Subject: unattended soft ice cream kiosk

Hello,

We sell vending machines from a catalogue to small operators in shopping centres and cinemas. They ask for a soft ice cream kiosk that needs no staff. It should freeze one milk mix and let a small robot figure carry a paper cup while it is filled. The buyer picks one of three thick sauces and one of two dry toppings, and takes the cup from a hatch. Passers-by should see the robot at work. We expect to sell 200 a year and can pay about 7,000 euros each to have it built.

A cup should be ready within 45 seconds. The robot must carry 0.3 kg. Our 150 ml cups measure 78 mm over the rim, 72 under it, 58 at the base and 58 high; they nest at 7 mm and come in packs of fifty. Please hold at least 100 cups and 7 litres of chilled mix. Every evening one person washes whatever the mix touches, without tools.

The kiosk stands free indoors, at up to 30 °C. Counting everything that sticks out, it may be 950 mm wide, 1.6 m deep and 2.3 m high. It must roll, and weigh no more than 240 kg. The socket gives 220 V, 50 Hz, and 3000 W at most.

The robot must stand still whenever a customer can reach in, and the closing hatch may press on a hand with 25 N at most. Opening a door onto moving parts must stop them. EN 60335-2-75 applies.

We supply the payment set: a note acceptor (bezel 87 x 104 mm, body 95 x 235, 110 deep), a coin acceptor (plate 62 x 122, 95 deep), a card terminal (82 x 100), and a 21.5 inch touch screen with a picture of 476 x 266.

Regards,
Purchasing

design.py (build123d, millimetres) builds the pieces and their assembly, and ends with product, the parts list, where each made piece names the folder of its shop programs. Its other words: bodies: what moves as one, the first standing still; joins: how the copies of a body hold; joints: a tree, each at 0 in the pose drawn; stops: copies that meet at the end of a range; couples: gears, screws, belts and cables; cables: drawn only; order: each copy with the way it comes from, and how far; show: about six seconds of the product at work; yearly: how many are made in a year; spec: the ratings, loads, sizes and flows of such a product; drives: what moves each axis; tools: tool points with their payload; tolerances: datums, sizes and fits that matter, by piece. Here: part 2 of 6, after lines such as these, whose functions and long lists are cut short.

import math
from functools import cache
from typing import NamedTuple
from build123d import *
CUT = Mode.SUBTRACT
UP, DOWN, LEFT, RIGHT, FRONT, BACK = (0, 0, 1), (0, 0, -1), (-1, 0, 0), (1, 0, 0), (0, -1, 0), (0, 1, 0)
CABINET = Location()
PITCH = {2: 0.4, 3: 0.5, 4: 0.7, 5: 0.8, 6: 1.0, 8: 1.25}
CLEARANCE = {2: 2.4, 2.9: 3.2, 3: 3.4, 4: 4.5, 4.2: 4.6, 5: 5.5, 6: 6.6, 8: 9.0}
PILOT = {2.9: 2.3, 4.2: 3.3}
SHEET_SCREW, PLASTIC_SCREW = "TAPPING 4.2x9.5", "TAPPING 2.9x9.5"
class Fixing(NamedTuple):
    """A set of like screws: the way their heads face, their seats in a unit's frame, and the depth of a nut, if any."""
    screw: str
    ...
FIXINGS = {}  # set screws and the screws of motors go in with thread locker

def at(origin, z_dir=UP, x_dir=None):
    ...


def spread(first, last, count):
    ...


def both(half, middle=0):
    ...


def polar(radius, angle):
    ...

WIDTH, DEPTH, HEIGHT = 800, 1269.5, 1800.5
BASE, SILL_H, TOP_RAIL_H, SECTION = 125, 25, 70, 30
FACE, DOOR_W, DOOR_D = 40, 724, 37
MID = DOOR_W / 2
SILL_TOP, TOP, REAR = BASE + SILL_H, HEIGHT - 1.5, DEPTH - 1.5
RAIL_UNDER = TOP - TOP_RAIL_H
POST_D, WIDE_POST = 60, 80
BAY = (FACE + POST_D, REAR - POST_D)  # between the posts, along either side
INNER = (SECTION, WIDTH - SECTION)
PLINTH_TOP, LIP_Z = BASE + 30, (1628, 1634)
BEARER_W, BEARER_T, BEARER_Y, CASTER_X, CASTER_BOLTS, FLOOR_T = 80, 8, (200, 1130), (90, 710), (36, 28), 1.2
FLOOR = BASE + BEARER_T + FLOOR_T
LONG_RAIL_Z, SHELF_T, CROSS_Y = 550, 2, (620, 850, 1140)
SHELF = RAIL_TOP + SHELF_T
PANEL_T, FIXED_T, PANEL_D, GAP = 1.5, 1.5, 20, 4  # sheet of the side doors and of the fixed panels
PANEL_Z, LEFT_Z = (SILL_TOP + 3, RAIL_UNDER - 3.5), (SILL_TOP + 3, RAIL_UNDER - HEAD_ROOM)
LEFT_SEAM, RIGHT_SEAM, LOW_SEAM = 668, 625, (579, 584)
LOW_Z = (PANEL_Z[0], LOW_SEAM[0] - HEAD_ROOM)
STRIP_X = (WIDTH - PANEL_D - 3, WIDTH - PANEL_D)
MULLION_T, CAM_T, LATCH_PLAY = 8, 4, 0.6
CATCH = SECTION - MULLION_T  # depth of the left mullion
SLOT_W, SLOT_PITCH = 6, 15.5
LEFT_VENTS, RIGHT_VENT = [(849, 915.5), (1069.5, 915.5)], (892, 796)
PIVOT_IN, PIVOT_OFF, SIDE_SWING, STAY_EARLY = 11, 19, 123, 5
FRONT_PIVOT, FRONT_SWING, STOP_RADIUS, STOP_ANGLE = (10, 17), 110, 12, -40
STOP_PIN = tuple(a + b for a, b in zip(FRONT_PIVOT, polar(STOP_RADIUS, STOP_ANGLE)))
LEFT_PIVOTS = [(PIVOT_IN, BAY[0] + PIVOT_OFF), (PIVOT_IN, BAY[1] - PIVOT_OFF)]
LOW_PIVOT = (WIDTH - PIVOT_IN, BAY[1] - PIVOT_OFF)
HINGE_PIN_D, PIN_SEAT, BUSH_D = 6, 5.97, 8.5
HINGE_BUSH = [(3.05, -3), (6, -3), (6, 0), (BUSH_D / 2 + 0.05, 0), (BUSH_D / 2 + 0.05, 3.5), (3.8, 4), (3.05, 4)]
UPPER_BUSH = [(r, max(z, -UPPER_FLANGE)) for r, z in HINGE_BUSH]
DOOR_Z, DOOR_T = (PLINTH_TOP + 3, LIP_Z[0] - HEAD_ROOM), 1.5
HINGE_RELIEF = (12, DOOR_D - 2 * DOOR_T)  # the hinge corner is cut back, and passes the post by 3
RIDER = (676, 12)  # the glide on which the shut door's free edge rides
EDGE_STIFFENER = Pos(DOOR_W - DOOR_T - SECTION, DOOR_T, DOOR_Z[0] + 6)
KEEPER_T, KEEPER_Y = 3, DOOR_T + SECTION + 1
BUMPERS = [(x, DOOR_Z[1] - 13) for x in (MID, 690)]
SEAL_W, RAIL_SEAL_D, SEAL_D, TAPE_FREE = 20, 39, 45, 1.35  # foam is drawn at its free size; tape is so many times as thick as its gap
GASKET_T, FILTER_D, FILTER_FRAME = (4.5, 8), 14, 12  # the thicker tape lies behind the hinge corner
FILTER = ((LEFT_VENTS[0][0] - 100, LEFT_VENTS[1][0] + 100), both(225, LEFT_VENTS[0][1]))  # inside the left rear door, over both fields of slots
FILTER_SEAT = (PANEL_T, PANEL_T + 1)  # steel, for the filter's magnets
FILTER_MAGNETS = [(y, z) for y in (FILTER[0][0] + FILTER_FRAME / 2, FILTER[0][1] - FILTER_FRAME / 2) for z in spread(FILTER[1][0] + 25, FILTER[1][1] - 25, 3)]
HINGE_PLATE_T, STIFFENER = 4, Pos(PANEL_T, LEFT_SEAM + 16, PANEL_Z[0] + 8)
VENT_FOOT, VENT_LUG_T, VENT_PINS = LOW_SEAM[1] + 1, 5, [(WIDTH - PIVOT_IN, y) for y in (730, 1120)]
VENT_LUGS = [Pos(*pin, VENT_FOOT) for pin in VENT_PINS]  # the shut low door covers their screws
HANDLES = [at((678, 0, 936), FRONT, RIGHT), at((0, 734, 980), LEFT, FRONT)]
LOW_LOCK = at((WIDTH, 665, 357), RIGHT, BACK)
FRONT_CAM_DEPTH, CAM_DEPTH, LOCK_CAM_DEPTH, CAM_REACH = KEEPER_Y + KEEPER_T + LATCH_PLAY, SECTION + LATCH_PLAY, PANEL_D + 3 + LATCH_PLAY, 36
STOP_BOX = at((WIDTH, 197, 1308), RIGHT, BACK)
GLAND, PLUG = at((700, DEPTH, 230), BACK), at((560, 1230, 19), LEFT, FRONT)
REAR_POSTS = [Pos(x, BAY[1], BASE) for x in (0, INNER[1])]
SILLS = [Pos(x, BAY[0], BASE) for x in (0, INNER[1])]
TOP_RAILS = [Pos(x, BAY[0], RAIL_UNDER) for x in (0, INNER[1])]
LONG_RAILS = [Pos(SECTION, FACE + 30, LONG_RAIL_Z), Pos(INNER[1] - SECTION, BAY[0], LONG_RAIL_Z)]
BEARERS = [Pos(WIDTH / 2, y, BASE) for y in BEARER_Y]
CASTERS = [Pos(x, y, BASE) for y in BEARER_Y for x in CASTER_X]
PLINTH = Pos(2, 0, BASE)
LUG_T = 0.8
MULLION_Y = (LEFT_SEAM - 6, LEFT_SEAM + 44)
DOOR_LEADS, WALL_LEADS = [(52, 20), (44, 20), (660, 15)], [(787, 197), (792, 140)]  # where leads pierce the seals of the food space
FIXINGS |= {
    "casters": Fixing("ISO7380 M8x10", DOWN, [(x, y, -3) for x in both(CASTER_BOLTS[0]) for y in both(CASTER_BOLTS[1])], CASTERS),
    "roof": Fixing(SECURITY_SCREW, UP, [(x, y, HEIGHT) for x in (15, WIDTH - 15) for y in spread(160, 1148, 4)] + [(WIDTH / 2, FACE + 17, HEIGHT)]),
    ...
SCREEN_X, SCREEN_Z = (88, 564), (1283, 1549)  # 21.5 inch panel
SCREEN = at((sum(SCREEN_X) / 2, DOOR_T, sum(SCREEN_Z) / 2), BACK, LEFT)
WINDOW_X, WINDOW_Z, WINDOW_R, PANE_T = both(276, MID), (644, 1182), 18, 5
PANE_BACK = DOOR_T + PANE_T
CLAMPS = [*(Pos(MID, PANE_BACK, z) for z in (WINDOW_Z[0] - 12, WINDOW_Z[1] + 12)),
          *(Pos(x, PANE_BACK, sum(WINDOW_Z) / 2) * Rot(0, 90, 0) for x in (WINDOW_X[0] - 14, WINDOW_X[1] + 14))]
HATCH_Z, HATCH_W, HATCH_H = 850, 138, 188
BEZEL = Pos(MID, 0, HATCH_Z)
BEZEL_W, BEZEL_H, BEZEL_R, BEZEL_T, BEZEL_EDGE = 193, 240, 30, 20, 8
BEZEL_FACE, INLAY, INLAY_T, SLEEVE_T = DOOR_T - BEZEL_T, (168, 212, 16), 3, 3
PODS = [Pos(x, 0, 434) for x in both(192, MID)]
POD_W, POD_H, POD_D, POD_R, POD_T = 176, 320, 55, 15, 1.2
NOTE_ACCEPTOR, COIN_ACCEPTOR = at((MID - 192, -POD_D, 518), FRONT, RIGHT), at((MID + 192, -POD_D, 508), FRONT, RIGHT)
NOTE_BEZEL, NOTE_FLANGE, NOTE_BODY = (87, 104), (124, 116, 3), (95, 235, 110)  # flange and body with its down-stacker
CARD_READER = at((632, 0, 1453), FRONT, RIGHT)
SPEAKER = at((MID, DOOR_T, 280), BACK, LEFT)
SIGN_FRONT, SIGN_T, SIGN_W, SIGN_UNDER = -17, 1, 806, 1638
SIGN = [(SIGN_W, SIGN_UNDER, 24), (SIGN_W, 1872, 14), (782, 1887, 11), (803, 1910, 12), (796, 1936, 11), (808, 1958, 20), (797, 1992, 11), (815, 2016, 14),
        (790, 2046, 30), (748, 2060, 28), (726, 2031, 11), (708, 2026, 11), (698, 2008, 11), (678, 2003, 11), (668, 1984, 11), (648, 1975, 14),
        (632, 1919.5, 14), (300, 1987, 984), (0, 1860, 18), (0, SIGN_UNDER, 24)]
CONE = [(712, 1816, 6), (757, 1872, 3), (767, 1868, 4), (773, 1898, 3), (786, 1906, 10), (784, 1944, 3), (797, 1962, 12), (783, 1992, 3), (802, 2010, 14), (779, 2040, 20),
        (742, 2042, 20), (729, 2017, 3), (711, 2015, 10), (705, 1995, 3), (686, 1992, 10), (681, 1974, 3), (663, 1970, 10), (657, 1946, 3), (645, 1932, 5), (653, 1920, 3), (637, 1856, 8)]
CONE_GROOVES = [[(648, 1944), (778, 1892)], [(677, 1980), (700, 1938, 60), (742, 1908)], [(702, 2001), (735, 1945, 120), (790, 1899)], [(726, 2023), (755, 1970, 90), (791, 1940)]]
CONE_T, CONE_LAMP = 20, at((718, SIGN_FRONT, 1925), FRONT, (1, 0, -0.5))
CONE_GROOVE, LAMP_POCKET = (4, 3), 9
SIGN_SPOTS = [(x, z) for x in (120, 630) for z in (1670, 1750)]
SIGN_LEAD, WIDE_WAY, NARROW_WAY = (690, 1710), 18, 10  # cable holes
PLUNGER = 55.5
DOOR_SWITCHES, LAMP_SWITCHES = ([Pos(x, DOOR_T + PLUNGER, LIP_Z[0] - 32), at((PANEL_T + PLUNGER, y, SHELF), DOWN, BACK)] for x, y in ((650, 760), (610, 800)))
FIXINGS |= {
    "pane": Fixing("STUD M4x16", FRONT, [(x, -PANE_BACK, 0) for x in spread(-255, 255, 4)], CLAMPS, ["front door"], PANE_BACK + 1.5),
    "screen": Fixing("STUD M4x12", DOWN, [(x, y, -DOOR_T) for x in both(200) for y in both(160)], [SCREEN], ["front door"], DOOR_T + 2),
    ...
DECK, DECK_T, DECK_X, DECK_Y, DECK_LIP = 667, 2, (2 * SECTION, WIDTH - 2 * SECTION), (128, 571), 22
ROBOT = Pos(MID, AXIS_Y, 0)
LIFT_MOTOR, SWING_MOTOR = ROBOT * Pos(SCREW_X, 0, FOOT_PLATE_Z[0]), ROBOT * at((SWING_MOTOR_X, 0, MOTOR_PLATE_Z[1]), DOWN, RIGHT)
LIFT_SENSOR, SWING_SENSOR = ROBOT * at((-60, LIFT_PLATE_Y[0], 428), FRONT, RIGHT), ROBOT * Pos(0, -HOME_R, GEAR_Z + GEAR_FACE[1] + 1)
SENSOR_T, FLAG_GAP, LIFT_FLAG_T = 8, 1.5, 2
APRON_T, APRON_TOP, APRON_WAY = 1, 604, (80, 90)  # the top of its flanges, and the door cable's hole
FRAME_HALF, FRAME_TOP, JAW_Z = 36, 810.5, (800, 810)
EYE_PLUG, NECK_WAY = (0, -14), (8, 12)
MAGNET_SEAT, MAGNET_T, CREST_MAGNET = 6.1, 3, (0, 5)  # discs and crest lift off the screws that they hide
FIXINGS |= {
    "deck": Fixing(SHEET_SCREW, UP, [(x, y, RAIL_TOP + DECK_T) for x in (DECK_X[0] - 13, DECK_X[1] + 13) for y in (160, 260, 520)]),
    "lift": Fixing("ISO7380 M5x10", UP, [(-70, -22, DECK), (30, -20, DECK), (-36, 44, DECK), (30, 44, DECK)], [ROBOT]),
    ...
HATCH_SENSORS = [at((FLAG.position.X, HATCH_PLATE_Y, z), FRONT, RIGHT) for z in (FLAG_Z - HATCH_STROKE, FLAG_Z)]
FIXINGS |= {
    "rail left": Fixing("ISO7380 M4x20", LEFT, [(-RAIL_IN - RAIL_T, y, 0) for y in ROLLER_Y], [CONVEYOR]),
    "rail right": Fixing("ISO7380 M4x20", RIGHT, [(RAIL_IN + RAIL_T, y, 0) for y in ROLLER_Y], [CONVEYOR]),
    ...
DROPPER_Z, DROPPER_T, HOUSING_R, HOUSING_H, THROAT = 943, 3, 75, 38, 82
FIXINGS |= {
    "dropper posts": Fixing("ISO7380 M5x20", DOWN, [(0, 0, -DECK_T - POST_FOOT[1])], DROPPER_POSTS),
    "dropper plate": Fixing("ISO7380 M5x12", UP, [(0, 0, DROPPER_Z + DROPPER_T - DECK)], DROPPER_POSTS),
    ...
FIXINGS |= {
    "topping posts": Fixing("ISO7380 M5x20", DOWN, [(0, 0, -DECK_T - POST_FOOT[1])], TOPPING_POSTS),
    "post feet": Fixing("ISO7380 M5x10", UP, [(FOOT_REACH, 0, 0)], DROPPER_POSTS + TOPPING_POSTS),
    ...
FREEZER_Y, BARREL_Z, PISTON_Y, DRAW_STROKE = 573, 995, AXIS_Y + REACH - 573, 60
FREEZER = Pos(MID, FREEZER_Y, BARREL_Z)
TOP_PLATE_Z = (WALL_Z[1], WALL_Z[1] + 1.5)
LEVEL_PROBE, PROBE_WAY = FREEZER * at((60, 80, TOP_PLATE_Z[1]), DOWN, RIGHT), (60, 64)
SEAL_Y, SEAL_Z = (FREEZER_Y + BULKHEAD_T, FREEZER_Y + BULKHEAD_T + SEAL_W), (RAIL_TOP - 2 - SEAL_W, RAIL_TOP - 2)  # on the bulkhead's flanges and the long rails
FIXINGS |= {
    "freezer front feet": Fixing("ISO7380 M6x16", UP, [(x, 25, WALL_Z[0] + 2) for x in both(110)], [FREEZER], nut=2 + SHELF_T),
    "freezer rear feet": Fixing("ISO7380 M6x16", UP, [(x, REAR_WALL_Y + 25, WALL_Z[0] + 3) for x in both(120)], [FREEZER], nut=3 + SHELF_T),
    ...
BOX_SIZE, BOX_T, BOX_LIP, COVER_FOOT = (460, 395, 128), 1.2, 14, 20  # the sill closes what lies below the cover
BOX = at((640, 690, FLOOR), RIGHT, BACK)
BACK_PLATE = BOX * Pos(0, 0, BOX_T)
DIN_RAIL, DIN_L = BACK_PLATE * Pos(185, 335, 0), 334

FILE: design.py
SUPPLY, INVERTER, RELAY, MAINS_BLOCK = (BACK_PLATE * Pos(*spot) for spot in ((130, 205), (400, 290), (318, 217), (263, 210)))
DRIVERS = [BACK_PLATE * Pos(x, 130, 0) for x in (315, 400)]
GRIP_DRIVER, DRAW_BACKUP = (BACK_PLATE * Pos(x, 45, 0) for x in (320, 400))
BOARD_SIZE, BOARD_HOLES = (110, 90), [(x, y) for x in both(50) for y in both(40)]
BOARD_CHANNELS, BOARD_TERMINAL_Y, BOARD_POWER, BOARD_LOGIC = spread(-37.5, 37.5, 6), 38, (-36, -37), (0, -37)
BOARDS = [BOX * Pos(x, 80, 8) for x in (75, 200)]
MAINS_EARTH, FRAME_EARTH = (335, 260), (345, 285)
ENTRY_ROWS, ENTRY_COLUMNS = spread(150, 271, 12), spread(48, 96, 4)
ENTRY_AT = (sum(ENTRY_ROWS) / len(ENTRY_ROWS), sum(ENTRY_COLUMNS) / len(ENTRY_COLUMNS))
ENTRY_PLATES = [BOX * at((u, *ENTRY_AT), way, BACK) for u, way in ((0, LEFT), (BOX_SIZE[0], RIGHT))]
BULKHEAD_WAYS = [(560, 1420), (560, 1330), SIGN_LEAD]
GROMMET_SIZES = {"deck": (WIDE_WAY, DECK_T), "plate": (WIDE_WAY, DROPPER_T), "bulkhead": (WIDE_WAY, 1), "header": (WIDE_WAY, 1.5), "small": (NARROW_WAY, 2)}  # hole and sheet
SMALL_GROMMETS = [ROBOT * at((*NECK_WAY, FRAME_TOP), DOWN), *(place * Pos(0, -22, 0) for place in HATCH_SENSORS), FREEZER * Pos(*PROBE_WAY, TOP_PLATE_Z[1] + 2)]
FIXINGS |= {
    "electrical box": Fixing(SHEET_SCREW, BACK, [(x, BOX_T, 108) for x in (40, 330)], [BOX]),
    "box cover": Fixing(SHEET_SCREW, UP, [(u, v, BOX_SIZE[2] + BOX_T) for u in (8.5, BOX_SIZE[0] - 8.5) for v in (80, 340)], [BOX]),
    "din rail": Fixing(SHEET_SCREW, UP, [(x, 0, 1) for x in both(160)], [DIN_RAIL]),
    "supply": Fixing("ISO7380 M4x6", DOWN, [(x, y, -BOX_T) for x in both(75) for y in both(25)], [SUPPLY]),
    "inverter": Fixing("ISO7380 M4x6", DOWN, [(0, y, -BOX_T) for y in both(60)], [INVERTER]),
    "mains block": Fixing("ISO7380 M4x6", DOWN, [(x, 0, -BOX_T) for x in both(12)], [MAINS_BLOCK]),
    "relay": Fixing("ISO7380 M4x6", DOWN, [(x, 0, -BOX_T) for x in both(24)], [RELAY]),
    "grip driver": Fixing("ISO7380 M4x6", DOWN, [(x, 0, -BOX_T) for x in both(24)], [GRIP_DRIVER]),
    "draw backup": Fixing("ISO7380 M4x6", DOWN, [(x, 0, -BOX_T) for x in both(24)], [DRAW_BACKUP]),
    "drivers": Fixing("ISO7380 M4x6", DOWN, [(0, y, -BOX_T) for y in both(50)], DRIVERS),
    "boards": Fixing("ISO7380 M3x6", UP, [(x, y, 1.6) for x, y in BOARD_HOLES], BOARDS),
    "earth": Fixing("STUD M4x10", DOWN, [(*spot, 0) for spot in (MAINS_EARTH, FRAME_EARTH)], [BOX], nut=BOX_T + LUG_T),
}
EARTH_SEATS = [(name, k, unit * at(point, FIXINGS[name].way)) for name in ("door earths", "front earth", "floor earths", "earth")
               for k, unit in enumerate(FIXINGS[name].units) for point in FIXINGS[name].points]


# ---------------------------------------------------------------- features

SKETCH_PLANE = {"x": Plane.YZ, "y": Plane.XZ, "z": Plane.XY}
SIDES = {"left": (0, -1), "right": (0, 1), "front": (1, -1), "back": (1, 1), "bottom": (2, -1), "top": (2, 1)}


def course(points, inset=0, t=0, closed=False):
    """Lines and arcs through (x, y) or (x, y, radius), moved `inset` to the left. With t, radii are a sheet's inner ones."""
    spots, count, corners = [Vector(*p[:2]) for p in points], len(points), []
    for k, here in enumerate(spots):
        come = (here - spots[k - 1]).normalized() if k or closed else (spots[1] - here).normalized()
        go = (spots[(k + 1) % count] - here).normalized() if k < count - 1 or closed else come
        turn = math.atan2(come.cross(go).Z, come.dot(go))
        middle = (Vector(-come.Y, come.X) + Vector(-go.Y, go.X)).normalized()
        tip = here + middle * (inset / math.cos(turn / 2))
        radius = points[k][2] if len(points[k]) > 2 else t
        if radius and abs(turn) > 1e-6:
            radius += t - inset if turn > 0 else inset
            reach = radius * math.tan(abs(turn) / 2)
            crown = tip + middle * math.copysign(radius / math.cos(turn / 2) - radius, turn)
            corners.append((tip - come * reach, crown, tip + go * reach))
        else:
            corners.append((tip,))
    edges = []
    for k, corner in enumerate(corners):
        if len(corner) == 3:
            edges.append(Edge.make_three_point_arc(*corner))
        ahead = corners[(k + 1) % count][0]
        if (k < count - 1 or closed) and (ahead - corner[-1]).length > 1e-6:
            edges.append(Edge.make_line(corner[-1], ahead))
    return edges


def outline(points, inset=0):
    """A closed sketch through corners that run anticlockwise."""
    return Face(Wire(course(points, inset, closed=True)))


def strip(points, t):
    """The section of a bent sheet, t thick, that lies to the left of the points."""
    outer, inner = course(points, 0, t), course(points, t, t)
    return Face(Wire([*outer, Edge.make_line(outer[-1] @ 1, inner[-1] @ 1), *inner, Edge.make_line(inner[0] @ 0, outer[0] @ 0)]))


def oblong(us, vs, r=0):
    return outline([(us[0], vs[0], r), (us[1], vs[0], r), (us[1], vs[1], r), (us[0], vs[1], r)])


def disc(d, centre=(0, 0)):
    return Face(Wire.make_circle(d / 2, Plane(origin=centre)))


def sector(inner, outer, start, end, centre=(0, 0)):
    rims = [Edge.make_three_point_arc(*(Vector(*centre) + Vector(*polar(r, a)) for a in spread(start, end, 3))) for r in (inner, outer)]
    return Face(Wire([*rims, *(Edge.make_line(rims[0] @ k, rims[1] @ k) for k in (0, 1))]))


def gear(teeth, turn=0, backlash=0.1, centre=(0, 0)):
    """Involute teeth of module 1 and 20 degrees; one tooth points along `turn`."""
    pitch, pressure = teeth / 2, math.radians(20)
    base, root, tip = pitch * math.cos(pressure), pitch - 1.25, pitch + 1
    involute = lambda a: math.tan(a) - a
    half = lambda r: math.degrees((math.pi / 2 - backlash) / teeth + involute(pressure) - involute(math.acos(min(base / r, 1))))
    spot = lambda r, a: Vector(*centre) + Vector(*polar(r, a))
    flank, edges = spread(max(base, root), tip, 3), []
    for k in range(teeth):
        a = turn + 360 * k / teeth
        for side in (-1, 1):
            edges.append(Edge.make_three_point_arc(*(spot(r, a + side * half(r)) for r in flank)))
            if base > root:
                edges.append(Edge.make_line(spot(root, a + side * half(root)), spot(base, a + side * half(base))))
        edges.append(Edge.make_line(spot(tip, a - half(tip)), spot(tip, a + half(tip))))
        edges.append(Edge.make_line(spot(root, a + half(root)), spot(root, a + 360 / teeth - half(root))))
    return Face(Wire(edges))


def prism(sketch, axis, span, mode=Mode.ADD):
    """Extrudes a sketch along x (sketch in y, z), y (in x, z) or z (in x, y) over the span."""
    way = Vector(*(a == axis for a in "xyz"))
    extrude(Pos(way * min(span)) * (SKETCH_PLANE[axis] * sketch), abs(span[1] - span[0]), dir=way, mode=mode)


def block(xs, ys, zs, mode=Mode.ADD):
    prism(oblong(sorted(xs), sorted(ys)), "z", zs, mode)


def rod(d, axis, span, *centres, mode=Mode.ADD):
    prism(Sketch([disc(d, centre) for centre in centres or [(0, 0)]]), axis, span, mode)


def turned(profile, axis="z", mode=Mode.ADD):
    """Revolves a profile of (radius, height) about the y or z axis."""
    revolve((Plane.XZ if axis == "z" else Plane.XY) * outline(profile), Axis.Z if axis == "z" else Axis.Y, mode=mode)


def box_tube(size, wall):
    """A length of box section with one corner at the origin."""
    axis = max(range(3), key=lambda k: size[k])
    w, h = (s for k, s in enumerate(size) if k != axis)
    prism(oblong((0, w), (0, h), 3) - oblong((wall, w - wall), (wall, h - wall), 3 - wall), "xyz"[axis], (0, size[axis]))


def folded(xs, ys, zs, t, base, **flanges):
    """A sheet on one side of a box, with flanges on the sides named: each a lip's width (inward; 0 for none), or (depth, lip)."""
    box, (axis, sign) = [xs, ys, zs], SIDES[base]
    flat = [list(span) for span in box]
    level = box[axis][sign > 0]
    flat[axis] = [level, level - sign * t]
    for side in flanges:
        k, way = SIDES[side]
        flat[k][way > 0] -= way * 2 * t
    block(*flat)
    unit = lambda k, way: Vector(*(way * (j == k) for j in range(3)))
    for side, shape in flanges.items():
        depth, lip = shape if isinstance(shape, tuple) else (box[axis][1] - box[axis][0], shape)
        k, way = SIDES[side]
        along = 3 - k - axis
        ends = [(0, depth)] if not lip else [(0, depth), (-lip, depth)] if lip > 0 else [(0, depth - t), (-lip, depth - t)]
        corner = unit(axis, level) + unit(k, box[k][way > 0]) + unit(along, flat[along][0])
        plane = Plane(corner, x_dir=unit(k, way), z_dir=unit(k, way).cross(unit(axis, -sign)))
        extrude(plane * strip([(-2 * t, 0), (0, 0), *ends], t), flat[along][1] - flat[along][0], dir=unit(along, 1))


def size_of(screw):
    d, length = screw.split()[1].lstrip("M").split("x")
    return float(d), float(length)


def seats(name):
    """The seats of a set of screws, in the product's frame."""
    fixing = FIXINGS[name]
    return [unit * at(point, fixing.way) for unit in fixing.units for point in fixing.points]


def bores(name, place, d, span):
    """Cuts a hole on the axis of each screw of a set, over a span of depths under the head, in a piece that stands at `place`."""
    with Locations(*(place.inverse() * seat * Pos(0, 0, -sum(span) / 2) for seat in seats(name))):
        Cylinder(d / 2, span[1] - span[0], mode=CUT)


def slots(name, place, width, travel, along):
    """Slots for a set of screws, in which each can move by `travel` either way along a direction of the product."""
    for seat in seats(name):
        mouth = place.inverse() * at(seat.position, Plane(seat).z_dir, along)
        extrude(mouth * oblong(both(width / 2 + travel), both(width / 2), width / 2), -size_of(FIXINGS[name].screw)[1], mode=CUT)


def clearance(*names, place=CABINET):
    for name in names:
        d, length = size_of(FIXINGS[name].screw)
        bores(name, place, CLEARANCE[d], (-0.5, length))


def tapped(*names, place=CABINET, through=0):
    """Threads at their major diameter with the tap drill's run-on, or pilot holes for screws that cut their own."""
    for name in names:
        d, length = size_of(FIXINGS[name].screw)
        if d in PILOT:
            bores(name, place, PILOT[d], (0, through or length + 1))
        elif through:
            bores(name, place, d, (-0.5, through))
        else:
            bores(name, place, d, (-0.5, length + 1.5 * PITCH[d]))
            bores(name, place, round(d - PITCH[d], 1), (0, length + 3.5 * PITCH[d]))


# ---------------------------------------------------------------- standard parts

HEADS = {
    "ISO4762": {2: (3.8, 2, 1.5), 3: (5.5, 3, 2.5), 4: (7, 4, 3), 5: (8.5, 5, 4), 6: (10, 6, 5)},
    "ISO7380": {3: (5.7, 1.65, 2), 4: (7.6, 2.2, 2.5), 5: (9.5, 2.75, 3), 6: (10.5, 3.3, 4), 8: (14, 4.4, 5)},
    "TAPPING": {2.9: (5.5, 2.4, 2), 4.2: (8, 3.5, 3)},
}
NUTS = {4: (7, 3.2, 0), 6: (10, 5.2, 1.8), 8: (13, 6.8, 2.4)}  # across flats, height, and the nylon lock ring of those that hold what shakes


@cache
def make_screw(screw):
    standard, (d, length) = screw.split()[0], size_of(screw)
    point = (0.1 * d, 0.8 * d) if d in PILOT else (0.39 * d, 0.12 * d)
    shank = [(0, -length), (point[0], -length), (d / 2, point[1] - length), (d / 2, 0)]
    with BuildPart() as part:
        if standard in HEADS:
            across, high, key = HEADS[standard][d]
            crown = {"ISO4762": [(0.5, 0.9), (0.45, 1)], "ISO7380": [(0.5, 0.15), (0.45, 0.4), (0.21, 1)], "TAPPING": [(0.5, 0.55), (0.32, 1)]}[standard]
            turned([*shank, (across / 2, 0), *((r * across, z * high) for r, z in crown), (0, high)])
            prism(outline([polar(key / math.sqrt(3), 60 * k) for k in range(6)]), "z", (0.45 * high, high), CUT)
        elif standard == "SECURITY":
            across, high, key = HEADS["TAPPING"][d]
            turned([*shank, (across / 2, 0), (across / 2, 0.55 * high), (0.32 * across, high), (0, high)])
            prism(outline([polar(key * (0.47 if k % 2 else 0.65), 30 * k) for k in range(12)]) - disc(0.45 * key), "z", (0.45 * high, high), CUT)
        elif standard == "COACH":
            turned([*shank, (1.1 * d, 0), (1.1 * d, 0.1 * d), (0.55 * d, 0.55 * d, 1.5 * d), (0, 0.55 * d)])
            block(both(d / 2), both(d / 2), (-0.6 * d, 0))
        elif standard == "DIN653":
            turned([*shank, (2 * d, 0), (2 * d, 2.5), (0, 2.5)])
        elif standard == "STUD":
            turned([(r, -z) for r, z in [*shank, (0, 0)]])
        else:
            turned([*shank, (0, 0)])
            if standard == "ISO4026":
                prism(outline([polar(d / 2 / math.sqrt(3), 60 * k) for k in range(6)]), "z", (-0.4 * length, 0), CUT)
    return part.part


@cache
def make_nut(d):
    flats, high, ring = NUTS[d]
    with BuildPart() as part:
        prism(outline([polar(flats / math.sqrt(3), 60 * k) for k in range(6)]) - disc(d), "z", (0, high))
        if ring:
            prism(disc(flats - 0.6) - disc(d), "z", (high, high + ring))
    return part.part


def make_sensor_nut():
    with BuildPart() as part:
        prism(outline([polar(13 / math.sqrt(3), 60 * k) for k in range(6)]) - disc(8), "z", (0, 4))
    return part.part


def make_knurled_nut():
    with BuildPart() as part:
        turned([(2, 0), (4, 0), (4, 5.2), (8, 5.2), (8, 9.2), (2, 9.2)])
    return part.part


def make_clinch_nut():
    with BuildPart() as part:
        turned([(2, -0.9), (2.7, -0.9), (2.7, 0), (3.95, 0), (3.95, 2), (2, 2)])
    return part.part


def make_magnet():
    with BuildPart() as part:
        rod(6, "z", (0, MAGNET_T))
    return part.part


def make_dowel(d, length):
    with BuildPart() as part:
        turned([(0, 0), (0.4 * d, 0), (d / 2, 0.1 * d), (d / 2, length - 0.1 * d), (0.4 * d, length), (0, length)])
    return part.part


def make_ring(inner, outer, width):
    """A bearing's ring, a seal or a spacer."""
    with BuildPart() as part:
        prism(disc(outer) - disc(inner), "z", (0, width))
    return part.part


def make_o_ring(bore, cord):
    with BuildPart() as part:
        Torus((bore + cord) / 2, cord / 2)
    return part.part


def screws_of(screw):
    """Every copy of one screw; a stud is modelled the other way up, so it is turned over."""
    flip = Rot(180, 0, 0) if screw.startswith("STUD") else Location()
    return [seat * flip * make_screw(screw) for name, fixing in FIXINGS.items() if fixing.screw == screw for seat in seats(name)]


def nuts_of(d):
    return [seat * Pos(0, 0, -fixing.nut) * Rot(180, 0, 0) * make_nut(d)
            for name, fixing in FIXINGS.items() if fixing.nut and size_of(fixing.screw)[0] == d for seat in seats(name)]


# ---------------------------------------------------------------- welded frame


def make_front_left_post():
    with BuildPart() as part:
        box_tube((SECTION, POST_D, TOP - BASE), 1.5)
    return part.part


def make_front_right_post():
    with BuildPart() as part:
        box_tube((WIDE_POST, POST_D, TOP - BASE), 1.5)
    return part.part


def make_rear_post():
    with BuildPart() as part:
        box_tube((SECTION, POST_D, TOP - BASE), 1.5)
        tapped("rear panel", place=REAR_POSTS[0])
    return part.part


def side_member(height, wall, place, pivots, *fixings):
    """A sill or top rail between the posts, with the seats of its doors' hinge pins."""
    with BuildPart() as part:
        box_tube((SECTION, BAY[1] - BAY[0], height), wall)
        for x, y in pivots:
            rod(PIN_SEAT, "z", (0, height), (x - place.position.X, y - place.position.Y), mode=CUT)
        tapped(*fixings, place=place)
    return part.part


def make_left_sill():
    return side_member(SILL_H, 2, SILLS[0], LEFT_PIVOTS)


def make_right_sill():
    return side_member(SILL_H, 2, SILLS[1], [LOW_PIVOT])


def make_left_top_rail():
    return side_member(TOP_RAIL_H, 1.5, TOP_RAILS[0], LEFT_PIVOTS, "roof", "stay anchors")


def make_right_top_rail():
    return side_member(TOP_RAIL_H, 1.5, TOP_RAILS[1], VENT_PINS, "roof")


def make_rear_rail():
    with BuildPart() as part:
        box_tube((INNER[1] - INNER[0], SECTION, SILL_H), 1.5)
    return part.part


def make_front_sill():
    with BuildPart() as part:
        box_tube((WIDTH - WIDE_POST - SECTION, 20, SILL_H), 1.5)
    return part.part


def make_plinth():
    with BuildPart() as part:
        box_tube((DOOR_W - 4, FACE, PLINTH_TOP - BASE), 2)
        rod(PIN_SEAT, "z", (0, PLINTH_TOP - BASE), *((x - PLINTH.position.X, y) for x, y in (FRONT_PIVOT, STOP_PIN)), mode=CUT)
        rod(9, "y", (0, 2), (RIDER[0] - PLINTH.position.X, PLINTH_TOP - BASE - 8), mode=CUT)
    return part.part


def make_plinth_cap():
    with BuildPart() as part:
        prism(oblong((0, FACE), (0, PLINTH_TOP - BASE), 3), "x", (0, 2))
    return part.part


def make_caster_bearer():
    with BuildPart() as part:
        block(both(WIDTH / 2 - SECTION), both(BEARER_W / 2), (0, BEARER_T))
        tapped("casters", place=BEARERS[0], through=20)
    return part.part


def make_floor_pan():
    with BuildPart() as part:
        notch = WIDTH - WIDE_POST
        prism(outline([(INNER[0], FACE + 20), (notch, FACE + 20), (notch, BAY[0]), (INNER[1], BAY[0]), (INNER[1], REAR - SECTION), (INNER[0], REAR - SECTION)]), "z", (FLOOR - FLOOR_T, FLOOR))
        tapped("electrical box")
        tapped("floor earths", through=3)
    return part.part


def long_rail(place):
    with BuildPart() as part:
        box_tube((SECTION, REAR - SECTION - place.position.Y, SECTION), 1.5)
        tapped("deck", "door switch", "stay anchors", place=place)
    return part.part


def make_left_long_rail():
    return long_rail(LONG_RAILS[0])


def make_right_long_rail():
    return long_rail(LONG_RAILS[1])


def make_cross_tube():
    with BuildPart() as part:
        box_tube((WIDTH - 4 * SECTION, SECTION, SECTION), 1.5)
    return part.part


def make_freezer_shelf():
    with BuildPart() as part:
        block((INNER[0] + 12, INNER[1] - 12), (FREEZER_Y, BAY[1]), (SHELF - SHELF_T, SHELF))
        clearance("freezer front feet", "freezer rear feet", "compressor", "condenser")
        tapped("door switch")
    return part.part


def make_header():
    with BuildPart() as part:
        folded((SECTION, WIDTH - WIDE_POST), (FACE, FACE + 30), (LIP_Z[0] - 32, TOP), 1.5, "front", top=0, bottom=0)
        clearance("sign")
        tapped("roof", "door switch", "stay anchors")
        rod(WIDE_WAY, "y", (FACE, FACE + 2), SIGN_LEAD, mode=CUT)
    return part.part


def make_header_lip():
    with BuildPart() as part:
        prism(outline([(0, 0, 2), (DOOR_W, 0, 2), (DOOR_W, FACE), (0, FACE)]) - disc(PIN_SEAT, FRONT_PIVOT), "z", (0, LIP_Z[1] - LIP_Z[0]))
    return part.part


def make_hinge_lug():
    with BuildPart() as part:
        prism(outline([(-9, -12, 3), (9, -12, 3), (9, PIVOT_OFF), (-9, PIVOT_OFF)]) - disc(PIN_SEAT), "z", (0, LOW_SEAM[1] - LOW_SEAM[0]))
    return part.part

def make_panel_lug():
    with BuildPart() as part:
        prism(outline([(-9, -12), (9, -12, 3), (9, 12, 3), (-9, 12)]), "z", (-VENT_LUG_T, 0))
        clearance("vent panel", place=VENT_LUGS[0])
    return part.part


def make_left_mullion():
    with BuildPart() as part:
        block((CATCH, SECTION), MULLION_Y, (SILL_TOP, RAIL_UNDER))
        tapped("mullion anchor")
    return part.part


def make_right_mullion():
    with BuildPart() as part:
        block((0, 3), both(25), (0, RAIL_UNDER - SILL_TOP - 60))
    return part.part


def panel_strip(start, zs):
    """A flat bar behind the edges of the right panels; the tall one is screwed to it from inside."""
    with BuildPart() as part:
        block(STRIP_X, (start, BAY[1] - 48), zs)
        clearance("tall panel")
    return part.part


def make_bottom_strip():
    return panel_strip(BAY[0] + 20, (SILL_TOP, SILL_TOP + 30))


def make_top_strip():
    return panel_strip(BAY[0] + 20, (RAIL_UNDER - 30, RAIL_UNDER))


def make_middle_strip():
    return panel_strip(RIGHT_SEAM + 25, both(25, LOW_SEAM[1]))


def make_keeper():
    with BuildPart() as part:
        folded((-24, 0), (KEEPER_Y, FACE + 35), both(20), KEEPER_T, "right", front=0)
    return part.part


def make_caster():  # wheel, swivel and brake are drawn as one piece
    with BuildPart() as part:
        prism(oblong(both(47), both(39), 8), "z", (-3, 0))
        rod(44, "z", (-20, -3))
        for xs in ((-20, -17), (17, 20)):
            prism(outline([(-22, -20), (24, -86, 8), (46, -86, 8), (22, -20)]), "x", xs)
        block(both(20), both(22), (-23, -20))
        block(both(15), (22, 90), (-23, -20))
        rod(12, "x", both(22), (35, 50 - BASE))
        prism(disc(100, (35, 50 - BASE)), "x", both(16))
        fillet(part.edges().filter_by(GeomType.CIRCLE).filter_by(lambda e: abs(e.radius - 50) < 0.01), 6)
        clearance("casters", place=CASTERS[0])
    return part.part


# ---------------------------------------------------------------- panels and side doors


def make_roof():
    with BuildPart() as part:
        prism(oblong((0, WIDTH), (FACE, DEPTH), 3), "z", (TOP, HEIGHT))
        clearance("roof")
    return part.part


def make_rear_panel():
    with BuildPart() as part:
        prism(oblong((0, WIDTH), (BASE, TOP), 3), "y", (REAR, DEPTH))
        clearance("rear panel")
        rod(16.3, "y", (REAR, DEPTH), (GLAND.position.X, GLAND.position.Z), mode=CUT)
    return part.part


def vent(xs, centre, columns, length, row_pitch):
    """Seven rows of upright slots."""
    slots = [oblong(both(SLOT_W / 2, centre[0] + SLOT_PITCH * (i - (columns - 1) / 2)), both(length / 2, centre[1] + row_pitch * j), SLOT_W / 2)
             for i in range(columns) for j in range(-3, 4)]
    prism(Sketch(slots), "x", xs, CUT)


def make_left_front_door():
    with BuildPart() as part:
        folded((0, CATCH), (BAY[0] + GAP, LEFT_SEAM - 2), LEFT_Z, PANEL_T, "left", front=(PANEL_D, 0), top=(PANEL_D, 0), bottom=(PANEL_D, 0), back=-14)
        rod(BUSH_D, "z", PANEL_Z, LEFT_PIVOTS[0], mode=CUT)
        tapped("door earths", "door stays", through=3)
    return part.part


def make_left_rear_door():
    with BuildPart() as part:
        folded((0, CATCH - PANEL_T), (LEFT_SEAM + 2, BAY[1] - GAP), LEFT_Z, PANEL_T, "left", front=0, top=0, bottom=0, back=0)
        rod(BUSH_D, "z", PANEL_Z, LEFT_PIVOTS[1], mode=CUT)
        tapped("door earths", "door stays", through=3)
        for centre in LEFT_VENTS:
            vent((0, PANEL_T), centre, 11, 55, 60)
        rod(20.5, "x", (0, PANEL_T), (HANDLES[1].position.Y, HANDLES[1].position.Z), mode=CUT)
        clearance("side handle")
    return part.part


def make_door_stiffener():
    with BuildPart() as part:
        box_tube((20, SECTION, LEFT_Z[1] - LEFT_Z[0] - 16), 1.5)
    return part.part


def door_strip(ys, inner, pivot):
    """Pile on the flanges at a left door's head, foot and hinge side; it fills the gap to the frame."""
    with BuildPart() as part:
        prism(oblong(ys, (SILL_TOP, RAIL_UNDER)) - oblong(inner, LEFT_Z), "x", (13, 18.5))
        rod(12.4, "z", (SILL_TOP, RAIL_UNDER), pivot, mode=CUT)
    return part.part


def make_front_strip():
    return door_strip((BAY[0], LEFT_SEAM - 5), (BAY[0] + GAP, LEFT_SEAM), LEFT_PIVOTS[0])


def make_rear_strip():
    return door_strip((LEFT_SEAM + 5, BAY[1]), (LEFT_SEAM, BAY[1] - GAP), LEFT_PIVOTS[1])


def make_filter_seat():
    """A steel frame, glued inside the aluminium door, that the air filter's magnets hold on to."""
    with BuildPart() as part:
        prism(oblong(*FILTER, 4) - oblong(*((low + FILTER_FRAME, high - FILTER_FRAME) for low, high in FILTER)), "x", FILTER_SEAT)
    return part.part


def make_air_filter():
    """Its mesh stands off the slots, so that all of it passes air; the mesh is drawn as a skin."""
    with BuildPart() as part:
        prism(oblong(*FILTER, 4), "x", (FILTER_SEAT[1], FILTER_SEAT[1] + FILTER_D))
        prism(oblong(*((low + FILTER_FRAME, high - FILTER_FRAME) for low, high in FILTER)), "x", (FILTER_SEAT[1], FILTER_SEAT[1] + FILTER_D - 0.5), CUT)
        rod(MAGNET_SEAT, "x", (FILTER_SEAT[1], FILTER_SEAT[1] + MAGNET_T), *FILTER_MAGNETS, mode=CUT)
    return part.part


def make_left_chamber_seal():
    """Closes the food space between the left front door, the long rail and the bulkhead."""
    start, face = BAY[0] + GAP + 2 * PANEL_T, PANEL_T + RAIL_SEAL_D
    with BuildPart() as part:
        prism(outline([(PANEL_T, start), (PANEL_D, start), (face, start + face - PANEL_D), (face, SEAL_Y[1]), (PANEL_T, SEAL_Y[1])]), "z", SEAL_Z)
        block((PANEL_T, PANEL_T + SEAL_D), SEAL_Y, (SEAL_Z[1], LEFT_Z[1] - 2 * PANEL_T))
    return part.part


def make_right_chamber_seal():
    xs = (WIDTH - FIXED_T - SEAL_D, WIDTH - FIXED_T)
    with BuildPart() as part:
        block((xs[1] - RAIL_SEAL_D, xs[1]), (BAY[0] + GAP + 2 * FIXED_T, SEAL_Y[1]), SEAL_Z)
        block(xs, SEAL_Y, (SEAL_Z[1], RAIL_UNDER - SECTION))
        block((STRIP_X[1] + FIXED_T, xs[1]), SEAL_Y, (RAIL_UNDER - SECTION, PANEL_Z[1] - 2 * FIXED_T))
        rod(4, "z", SEAL_Z, *WALL_LEADS, mode=CUT)
    return part.part


def make_tall_panel():
    with BuildPart() as part:
        folded((WIDTH - PANEL_D, WIDTH), (BAY[0] + GAP, RIGHT_SEAM - 2), PANEL_Z, FIXED_T, "right", front=0, back=0, top=16, bottom=16)
        tapped("tall panel")
        clearance("stop box")
        rod(12, "x", (WIDTH - FIXED_T, WIDTH), (STOP_BOX.position.Y, STOP_BOX.position.Z), mode=CUT)
    return part.part


def make_vent_panel():
    with BuildPart() as part:
        folded((WIDTH - PANEL_D, WIDTH), (RIGHT_SEAM + 2, BAY[1] - GAP), (VENT_FOOT, PANEL_Z[1]), FIXED_T, "right", front=0, back=0, top=16, bottom=16)
        vent((WIDTH - FIXED_T, WIDTH), RIGHT_VENT, 27, 47, 58)
        rod(5.4, "z", (VENT_FOOT, VENT_FOOT + 2), *VENT_PINS, mode=CUT)
        rod(HINGE_PIN_D + 0.6, "z", (PANEL_Z[1] - 2, PANEL_Z[1]), *VENT_PINS, mode=CUT)
    return part.part


def make_low_door():
    with BuildPart() as part:
        folded((WIDTH - PANEL_D, WIDTH), (RIGHT_SEAM + 2, BAY[1] - GAP), LOW_Z, PANEL_T, "right", front=0, back=0, top=0, bottom=0)
        rod(BUSH_D, "z", PANEL_Z, LOW_PIVOT, mode=CUT)
        tapped("door earths", "door stays", through=3)
        prism(disc(19.2, (LOW_LOCK.position.Y, LOW_LOCK.position.Z)) & oblong(both(8.1, LOW_LOCK.position.Y), PANEL_Z), "x", (WIDTH - PANEL_T, WIDTH), CUT)
    return part.part


def make_hinge_bush():
    with BuildPart() as part:
        turned(HINGE_BUSH)
    return part.part


def make_upper_bush():
    with BuildPart() as part:
        turned(UPPER_BUSH)
    return part.part


def make_door_glide():
    r = BUSH_D / 2
    with BuildPart() as part:
        turned([(0, -3), (6, -3), (6, 0), (r, 0), (r, DOOR_T), (r + 0.4, DOOR_T), (r - 0.6, 5), (0, 5)])
    return part.part


def make_handle_plate():
    with BuildPart() as part:
        prism(oblong(both(18.5), (-118, 28), 6), "z", (0, 10))
        fillet(part.edges().group_by(Axis.Z)[-1], 3)
        rod(20, "z", (-14, 0))
        rod(13, "z", (10, 12), (0, -86))
        block(both(0.8), both(4, -86), (9, 12), CUT)
        rod(12.2, "z", (-14, 10), mode=CUT)
        tapped("front handle", place=HANDLES[0])
    return part.part


def cam_spindle(depth):
    """A lock's spindle, ending in the square that takes the cam."""
    rod(12, "z", (-depth, 10.2))
    block(both(3.95), both(3.95), (0.1 - depth - CAM_T, -depth))
    rod(5, "z", (-depth - CAM_T, -depth + 8.2), mode=CUT)


def handle_lever(depth):
    with BuildPart() as part:
        prism(outline([(-74, 10.2), (22, 10.2), (22, 21, 4), (-6, 21, 20), (-24, 16, 20), (-74, 16, 3)]), "x", both(12))
        ends = part.faces().sort_by(Axis.X)
        fillet((ends[0].edges() + ends[-1].edges()).filter_by(lambda e: e.center().Z > 10.3), 2.5)
        cam_spindle(depth)
    return part.part


def make_front_lever():
    return handle_lever(FRONT_CAM_DEPTH)


def make_handle_lever():
    return handle_lever(CAM_DEPTH)


def make_lock_body():
    with BuildPart() as part:
        turned([(6.1, 0), (12, 0), (12, 2), (9.5, 4), (6.1, 4)])
        prism((disc(19) & oblong(both(8), both(10))) - disc(12.2), "z", (-18, 0))
        for side in (-1, 1):
            prism(outline([(side * 7.9, -9), (side * 8.7, -PANEL_T), (side * 7.9, -PANEL_T)]), "y", both(2.5))
    return part.part


def make_lock_plug():
    with BuildPart() as part:
        cam_spindle(LOCK_CAM_DEPTH)
        block(both(7), both(7), (4, 11), CUT)
        block(both(0.8), both(4), (0, 4), CUT)
    return part.part


def make_latch_cam():
    with BuildPart() as part:
        prism(oblong((-10, CAM_REACH), both(10), 8) - oblong(both(4.1), both(4.1)), "z", (-CAM_T, 0))
    return part.part


def stop_window():
    return oblong(both(30), (-22, 12))


def make_stop_box():
    with BuildPart() as part:
        prism(oblong(both(45), both(45), 2), "z", (0, 40))
        loft([Pos(0, 0, 34) * stop_window(), Pos(0, 0, 40) * oblong(both(36), (-30, 18))], mode=CUT)
        prism(stop_window(), "z", (33, 34), CUT)
        block(both(20), (27, 36), (39, 40), CUT)
        prism(oblong(both(46), both(46)) - oblong(both(44.4), both(44.4), 1.4), "z", (33, 33.8), CUT)  # the cover's seam
        block((-45, -42), (38, 41), (14, 22), CUT)  # for the reset key
        tapped("stop box", place=STOP_BOX)
    return part.part


def make_stop_glass():
    with BuildPart() as part:
        prism(stop_window(), "z", (33, 34))
    return part.part


def make_gland():
    with BuildPart() as part:
        turned([(5, -8), (8, -8), (8, 0), (9.5, 0), (9.5, 3.5), (7.6, 3.5), (7.6, 5.5), (10.5, 5.5), (10.5, 19), (8, 22), (5, 22)])
    return part.part


def make_gland_nut():
    with BuildPart() as part:
        prism(outline([polar(12.7, 60 * k) for k in range(6)]) - disc(16), "z", (0, 5))
    return part.part


def make_mains_plug():
    with BuildPart() as part:  # CEE 7/7
        turned([(0, 0), (7, 0), (9, 18), (19, 26, 4), (19, 34), (18, 34), (18, 52), (0, 52)])
        rod(4.8, "z", (52, 71), *((x, 0) for x in both(9.5)))
    return part.part


# ---------------------------------------------------------------- front door


def arc_slot(radius, width, angles, centre=(0, 0)):
    spot = lambda r, a: Vector(*centre) + Vector(*polar(r, a))
    rims = [Edge.make_three_point_arc(*(spot(r, a) for a in spread(*angles, 3))) for r in both(width / 2, radius)]
    ends = [Edge.make_three_point_arc(rims[0] @ k, spot(radius, a) + Vector(*polar(width / 2, a - 90 + 180 * k)), rims[1] @ k) for k, a in enumerate(angles)]
    return Face(Wire([*rims, *ends]))


def stop_slot():
    return arc_slot(STOP_RADIUS, 6.4, (STOP_ANGLE - 2, STOP_ANGLE + FRONT_SWING - 0.8), FRONT_PIVOT)


def make_front_door():
    with BuildPart() as part:
        folded((0, DOOR_W), (0, DOOR_D), DOOR_Z, DOOR_T, "front", left=0, right=0, bottom=0, top=22)
        openings = [oblong(SCREEN_X, SCREEN_Z, 2), oblong(WINDOW_X, WINDOW_Z, WINDOW_R),
                    disc(20.5, (HANDLES[0].position.X, HANDLES[0].position.Z)), disc(22, (CARD_READER.position.X, CARD_READER.position.Z)),
                    *(oblong(both(POD_W / 2 - 12, pod.position.X), both(POD_H / 2 - 10, pod.position.Z), 8) for pod in PODS)]
        prism(Sketch(openings), "y", (0, DOOR_T), CUT)
        block((0, HINGE_RELIEF[0]), (HINGE_RELIEF[1], DOOR_D), DOOR_Z, CUT)
        rod(BUSH_D, "z", DOOR_Z, FRONT_PIVOT, mode=CUT)
        rod(BUSH_D, "z", (DOOR_Z[0], DOOR_Z[0] + 2), RIDER, mode=CUT)
        prism(stop_slot(), "z", (DOOR_Z[0], DOOR_Z[0] + 2), CUT)
        clearance("front handle", "card reader")
        tapped("pane", "screen", "speaker", "front earth", "front stay", through=3)
    return part.part


def make_hinge_plate():
    """Welded into the door's lower corner, it takes the door's weight from the bush."""
    with BuildPart() as part:
        plate = outline([(DOOR_T, 2 * DOOR_T), (58, 2 * DOOR_T), (58, DOOR_D, 12), (HINGE_RELIEF[0], DOOR_D), HINGE_RELIEF, (DOOR_T, HINGE_RELIEF[1])])
        prism(plate - stop_slot() - disc(BUSH_D + 0.2, FRONT_PIVOT), "z", (DOOR_Z[0] + DOOR_T, DOOR_Z[0] + DOOR_T + HINGE_PLATE_T))
    return part.part


def make_edge_stiffener():
    """Stitch-welded into the door's free edge, so that its corners can't be peeled away from the cam."""
    with BuildPart() as part:
        box_tube((SECTION, SECTION, DOOR_Z[1] - DOOR_Z[0] - 31), 1.5)
    return part.part


def make_door_gasket():
    """On the frame's face, behind the door's sides and head."""
    left, right, head = both(2.5, 3), both(3, DOOR_W - 0.5), both(11, BUMPERS[0][1])
    thin, thick = ((FACE + 1.5 - tape, FACE + 1.5) for tape in GASKET_T)
    with BuildPart() as part:
        block(left, thick, (DOOR_Z[0], head[1]))
        block(right, thin, (DOOR_Z[0], head[1]))
        block((left[1], right[0]), thin, head)
        rod(17, "y", thin, *BUMPERS, mode=CUT)
    return part.part


def make_apron_seal():
    """Fills the hollow of the door in front of the apron; it is drawn as squeezed."""
    edge, back = EDGE_STIFFENER.position.X, DOOR_T + SECTION
    shape = [(DOOR_T, 2 * DOOR_T), (2 * DOOR_T, DOOR_T), (edge, DOOR_T), (edge, back), (WIDTH - WIDE_POST - 2, back), (WIDTH - WIDE_POST - 2, FACE), (SECTION, FACE), (DOOR_T, SECTION)]
    with BuildPart() as part:
        prism(outline(shape) - [disc(4, spot) for spot in DOOR_LEADS], "z", (APRON_TOP - SEAL_W, APRON_TOP))
    return part.part


def make_door_bumper():
    with BuildPart() as part:
        rod(16, "z", (-3, 0))
    return part.part


def make_door_switch():
    with BuildPart() as part:
        prism(oblong(both(15), (-34, 12), 3), "z", (-14, 0))
        rod(8, "y", (-PLUNGER, -34), (0, -7))  # the shut door holds it 4 mm in
        clearance("door switch", place=DOOR_SWITCHES[0])
    return part.part


def make_pod_rim():
    with BuildPart() as part:
        (left, right), (low, high), r = both(POD_W / 2), both(POD_H / 2), POD_R - POD_T
        prism(strip([(0.2, low), (right, low, r), (right, high, r), (left, high, r), (left, low, r), (-0.2, low)], POD_T), "y", (-POD_D, 0))
    return part.part


def pod_face(window, *fixings, place):
    prism(oblong(both(POD_W / 2 - POD_T - 0.1), both(POD_H / 2 - POD_T - 0.1), POD_R - POD_T - 0.1) - window, "y", (-POD_D, POD_T - POD_D))
    clearance(*fixings, place=place)


def make_note_pod_face():
    with BuildPart() as part:
        pod_face(oblong(both(NOTE_BEZEL[0] / 2 + 0.5), both(NOTE_BEZEL[1] / 2 + 0.5, NOTE_ACCEPTOR.position.Z - PODS[0].position.Z)), place=PODS[0])
        tapped("note acceptor", place=PODS[0], through=3)
    return part.part


def make_coin_pod_face():
    with BuildPart() as part:
        pod_face(oblong(both(18.5), both(45.5, COIN_ACCEPTOR.position.Z - PODS[1].position.Z), 2), "coin acceptor", place=PODS[1])
        tapped("coin box", place=PODS[1], through=3)
    return part.part


def make_note_acceptor():
    """It goes in from behind, and its bezel stands out through the pod; the cassette under its head stacks notes of 165 x 78 on end."""
    (wide, high, deep), (across, tall), top = NOTE_BODY, NOTE_BEZEL, 50
    with BuildPart() as part:
        low, upper = both(tall / 2)
        prism(outline([(low, -POD_T), (upper, -POD_T), (upper, 0), (50, 44, 2), (32, 46, 2), (30, 38), (14, 38, 2), (4, 13), (low, 13, 2)]), "x", both(across / 2))
        block(both(40), (23, 27), (14, 46), CUT)
        prism(oblong(both(NOTE_FLANGE[0] / 2), both(NOTE_FLANGE[1] / 2), 4), "z", (-POD_T - NOTE_FLANGE[2], -POD_T))
        block(both(wide / 2), both(top), (-deep, -POD_T - NOTE_FLANGE[2]))
        block(both(wide / 2), (top - high, -top), (-deep, -30))
        prism(oblong(both(wide / 2), (top - high, 0)) - oblong(both(wide / 2 - 1), (top - high + 1, -1)), "z", both(0.5, -50), CUT)  # the cassette's seam
        clearance("note acceptor", place=NOTE_ACCEPTOR)
    return part.part


def make_coin_acceptor():
    with BuildPart() as part:
        prism(oblong(both(31), both(61), 3), "z", (0, 3))
        loft([Pos(0, 32, 3) * disc(44), Pos(0, 32, 9) * disc(36)])
        prism(oblong(both(19), (-16, 4), 3), "z", (3, 13))
        prism(outline([(-54, 3), (-20, 3), (-20, 8), (-44, 8), (-46, 22), (-54, 22, 3)]), "x", both(8))
        block(both(1.6), (16, 48), (-10, 9), CUT)
        block(both(3), (-50, -22), (0, 22), CUT)
        block(both(15), (-12, 0), (12, 13), CUT)
        block(both(18), both(45), (-95, -10))
        prism(oblong(both(18), both(45)) - oblong(both(1.6), (16, 44)), "z", (-10, 0))
        prism(Sketch([oblong(both(2.1, x), both(2.1, y)) for x, y, _ in FIXINGS["coin acceptor"].points]), "z", (0, 3), CUT)
    return part.part


def make_coin_box():
    with BuildPart() as part:
        folded(both(55), (POD_T - POD_D, 45), (-110, -50), POD_T, "bottom", left=0, right=0, back=0, front=(100, 0))
        clearance("coin box", place=PODS[1])
    return part.part


def make_card_reader_base():
    with BuildPart() as part:
        prism(oblong(both(41), both(50), 6), "z", (0, 14))
        tapped("card reader", place=CARD_READER)
    return part.part


def make_card_reader():
    with BuildPart() as part:
        prism(oblong(both(41), both(50), 6), "z", (14, 45))
        fillet(part.edges().group_by(Axis.Z)[-1], 4)
        prism(oblong(both(25), (-24, 36), 2), "z", (44, 45), CUT)
        prism(oblong(both(28), (-41, -36), 2), "z", (30, 45), CUT)
        block((32, 34), both(50), (32, 45), CUT)
        rod(14, "z", (30, 45), (0, 45))  # the camera's bump and lens
        rod(4, "z", (43, 45), (0, 45.5), mode=CUT)
        lamps = [oblong(both(2.5, x), both(0.8, 39.5), 0.8) for x in spread(-14, 14, 4)]
        prism(Sketch([*lamps, oblong(both(5), (-30, -27), 1.5), *(oblong((26.5, 30.5), both(1, y)) for y in (14, -21))]), "z", (44, 45), CUT)
        with Locations((0, -56, 58)):
            Sphere(21, mode=CUT)  # thumb scoop
    return part.part


def make_card_display():
    with BuildPart() as part:
        prism(oblong(both(25), (-24, 36), 2), "z", (44, 45))
    return part.part


def make_touch_screen():
    with BuildPart() as part:
        block(both(254), both(147), (0, 40))
        for x in both(200):
            block(both(15, x), both(170), (0, 2))
        clearance("screen", place=SCREEN)
        tapped("computer", place=SCREEN)
    return part.part


def make_computer():
    with BuildPart() as part:
        prism(oblong(both(75), both(60), 5), "z", (40, 42))
        prism(oblong(both(75), both(40), 5), "z", (42, 68))
        rod(8, "y", (40, 130), (-62, 55))
        clearance("computer", place=SCREEN)
    return part.part


def make_speaker():
    with BuildPart() as part:
        prism(oblong(both(57), both(14), 6), "z", (0, 2))
        turned([(0, 0), (38, 0), (38, 5), (22, 18), (22, 28), (0, 28)])
        clearance("speaker", place=SPEAKER)
    return part.part


def make_window_pane():
    with BuildPart() as part:
        pane = oblong((WINDOW_X[0] - 26, WINDOW_X[1] + 26), (WINDOW_Z[0] - 24, WINDOW_Z[1] + 24), 8)
        prism(pane - oblong(both(HATCH_W / 2 + 5.5, MID), both(HATCH_H / 2 + 5.5, HATCH_Z), 6), "y", (DOOR_T, PANE_BACK))
        bores("pane", CABINET, 6.5, (0, 10))
        bores("bezel", CABINET, 4.5, (0, 12))
    return part.part


def make_pane_clamp():
    with BuildPart() as part:
        prism(oblong(both(280), both(9), 2), "y", (0, 1.5))
        clearance("pane", place=CLAMPS[0])
    return part.part


def bezel_outline():
    return oblong(both(BEZEL_W / 2), both(BEZEL_H / 2), BEZEL_R)


def inlay_outline(play=0):
    return oblong(both(INLAY[0] / 2 + play), both(INLAY[1] / 2 + play), INLAY[2])


def bezel_blank():
    with BuildPart() as part:
        prism(bezel_outline() - oblong(both(HATCH_W / 2 + SLEEVE_T + 0.1), both(HATCH_H / 2 + SLEEVE_T + 0.1), 2 * SLEEVE_T), "y", (BEZEL_FACE, DOOR_T))
    return part.part


def make_hatch_bezel():
    with BuildPart() as part:
        add(bezel_blank())
        fillet(part.faces().sort_by(Axis.Y)[0].outer_wire().edges(), BEZEL_EDGE)
        prism(inlay_outline(0.3), "y", (BEZEL_FACE, BEZEL_FACE + INLAY_T), CUT)
        tapped("bezel", place=BEZEL)
    return part.part


def make_hatch_sleeve():
    with BuildPart() as part:
        (left, right), (low, high) = both(HATCH_W / 2 + SLEEVE_T), both(HATCH_H / 2 + SLEEVE_T)
        prism(strip([(-0.2, high), (left, high), (left, low), (right, low), (right, high), (0.2, high)], SLEEVE_T), "y", (BEZEL_FACE + INLAY_T, DOOR_D))
        prism(oblong(both(20), (20, 29), 2), "z", (low, low + SLEEVE_T), CUT)  # the slot in the sill
    return part.part


def make_bezel_inlay():
    with BuildPart() as part:
        prism(inlay_outline() - oblong(both(HATCH_W / 2), both(HATCH_H / 2), SLEEVE_T), "y", (BEZEL_FACE, BEZEL_FACE + INLAY_T))
    return part.part


def make_bezel_back():
    with BuildPart() as part:
        prism(oblong(both(BEZEL_W / 2 - 2), both(BEZEL_H / 2 - 2), BEZEL_R - 2) - oblong(both(HATCH_W / 2 + 5.5), both(HATCH_H / 2 + 5.5), 6), "y", (PANE_BACK, PANE_BACK + 5))
        bores("bezel", BEZEL, 3.6, (0, 6))
    return part.part


# ---------------------------------------------------------------- sign


def make_sign_rim():
    with BuildPart() as part:
        prism(strip([(SIGN_W / 2 + 0.2, SIGN_UNDER), *SIGN, (SIGN_W / 2 - 0.2, SIGN_UNDER)], SIGN_T), "y", (SIGN_FRONT, FACE))
    return part.part


def sign_plate(play):
    return Face(Wire(course(SIGN, SIGN_T + play, SIGN_T, closed=True)))


def make_sign_face():
    with BuildPart() as part:
        prism(sign_plate(0.1) - disc(10, (CONE_LAMP.position.X, CONE_LAMP.position.Z)), "y", (SIGN_FRONT, SIGN_FRONT + SIGN_T))
    return part.part


def make_sign_back():
    with BuildPart() as part:
        prism(sign_plate(0.6) - disc(WIDE_WAY + 2, SIGN_LEAD), "y", (FACE - SIGN_T, FACE))
        clearance("sign")
    return part.part


def make_sign_post():
    with BuildPart() as part:
        rod(12, "z", (0, FACE - SIGN_FRONT - 2 * SIGN_T))
        tapped("sign", place=at((SIGN_SPOTS[0][0], FACE - SIGN_T, SIGN_SPOTS[0][1]), FRONT))
    return part.part


def cone_blank():
    with BuildPart() as part:
        prism(outline(CONE), "y", (SIGN_FRONT - CONE_T, SIGN_FRONT))
    return part.part


def lamp_pocket():
    return CONE_LAMP * oblong(both(22), both(62), 8)


def make_cone_light():
    with BuildPart() as part:
        add(cone_blank())
        for groove in CONE_GROOVES:
            prism(strip(groove, CONE_GROOVE[0]), "y", (SIGN_FRONT - CONE_T, SIGN_FRONT - CONE_T + CONE_GROOVE[1]), CUT)
        extrude(lamp_pocket(), LAMP_POCKET, mode=CUT)
    return part.part


def make_cone_lamp():
    with BuildPart() as part:
        prism(oblong(both(16), both(55), 4), "z", (0, 3))
        rod(9, "z", (3, 6), *((0, y) for y in spread(-40, 40, 4)))
    return part.part


# ---------------------------------------------------------------- units that several axes use


def motor_shaft(d, length, inside=10):
    """The turning part of a motor: its shaft, with a flat 0.5 deep toward -y."""
    with BuildPart() as part:
        rod(d, "z", (-inside, length))
        block(both(d), (-d, 0.5 - d / 2), (2.5, length), CUT)
    return part.part


def gearmotor(d, length, shaft, fixing, place):
    with BuildPart() as part:
        turned([(0, -length), (0.42 * d, -length), (0.46 * d, 1.5 - length), (0.46 * d, -0.4 * length), (d / 2, -0.4 * length), (d / 2, 0), (0, 0)])
        rod(shaft + 0.06, "z", (-10.1, 0), mode=CUT)
        tapped(fixing, place=place)
    return part.part


def stepper(shaft):
    with BuildPart() as part:  # NEMA 17 face
        prism(oblong(both(21), both(21), 4), "z", (-48, 0))
        rod(22, "z", (0, 2))
        rod(shaft + 0.06, "z", (-10.1, 2), mode=CUT)
        tapped("lift motor", place=LIFT_MOTOR)
    return part.part


def make_stepper():
    return stepper(5)


def make_stepper_shaft():
    return motor_shaft(5, 24)


def make_sensor():
    with BuildPart() as part:
        prism(oblong(both(6), both(13), 1.5), "z", (0, SENSOR_T))
        tapped("lift sensor", place=LIFT_SENSOR)
    return part.part


def pinion(profile, teeth, fixing, place):
    with BuildPart() as part:
        turned(profile)
        prism(disc(teeth + 4) - gear(teeth), "z", (profile[4][1], profile[5][1]), CUT)
        tapped(fixing, place=place, through=7)
    return part.part

def slotted_post(length, *ends):
    """A 20 x 20 slotted profile, tapped M5 at its ends."""
    slot = [(-3, 10.5), (-3, 8.2), (-5.5, 8.2), (-5.5, 6.9), (-2.8, 4.2), (2.8, 4.2), (5.5, 6.9), (5.5, 8.2), (3, 8.2), (3, 10.5)]
    prism(oblong(both(10), both(10), 1.5) - [Rot(0, 0, 90 * k) * outline(slot) for k in range(4)] - disc(4.2), "z", (0, length))
    for span in ends:
        rod(5, "z", span, mode=CUT)
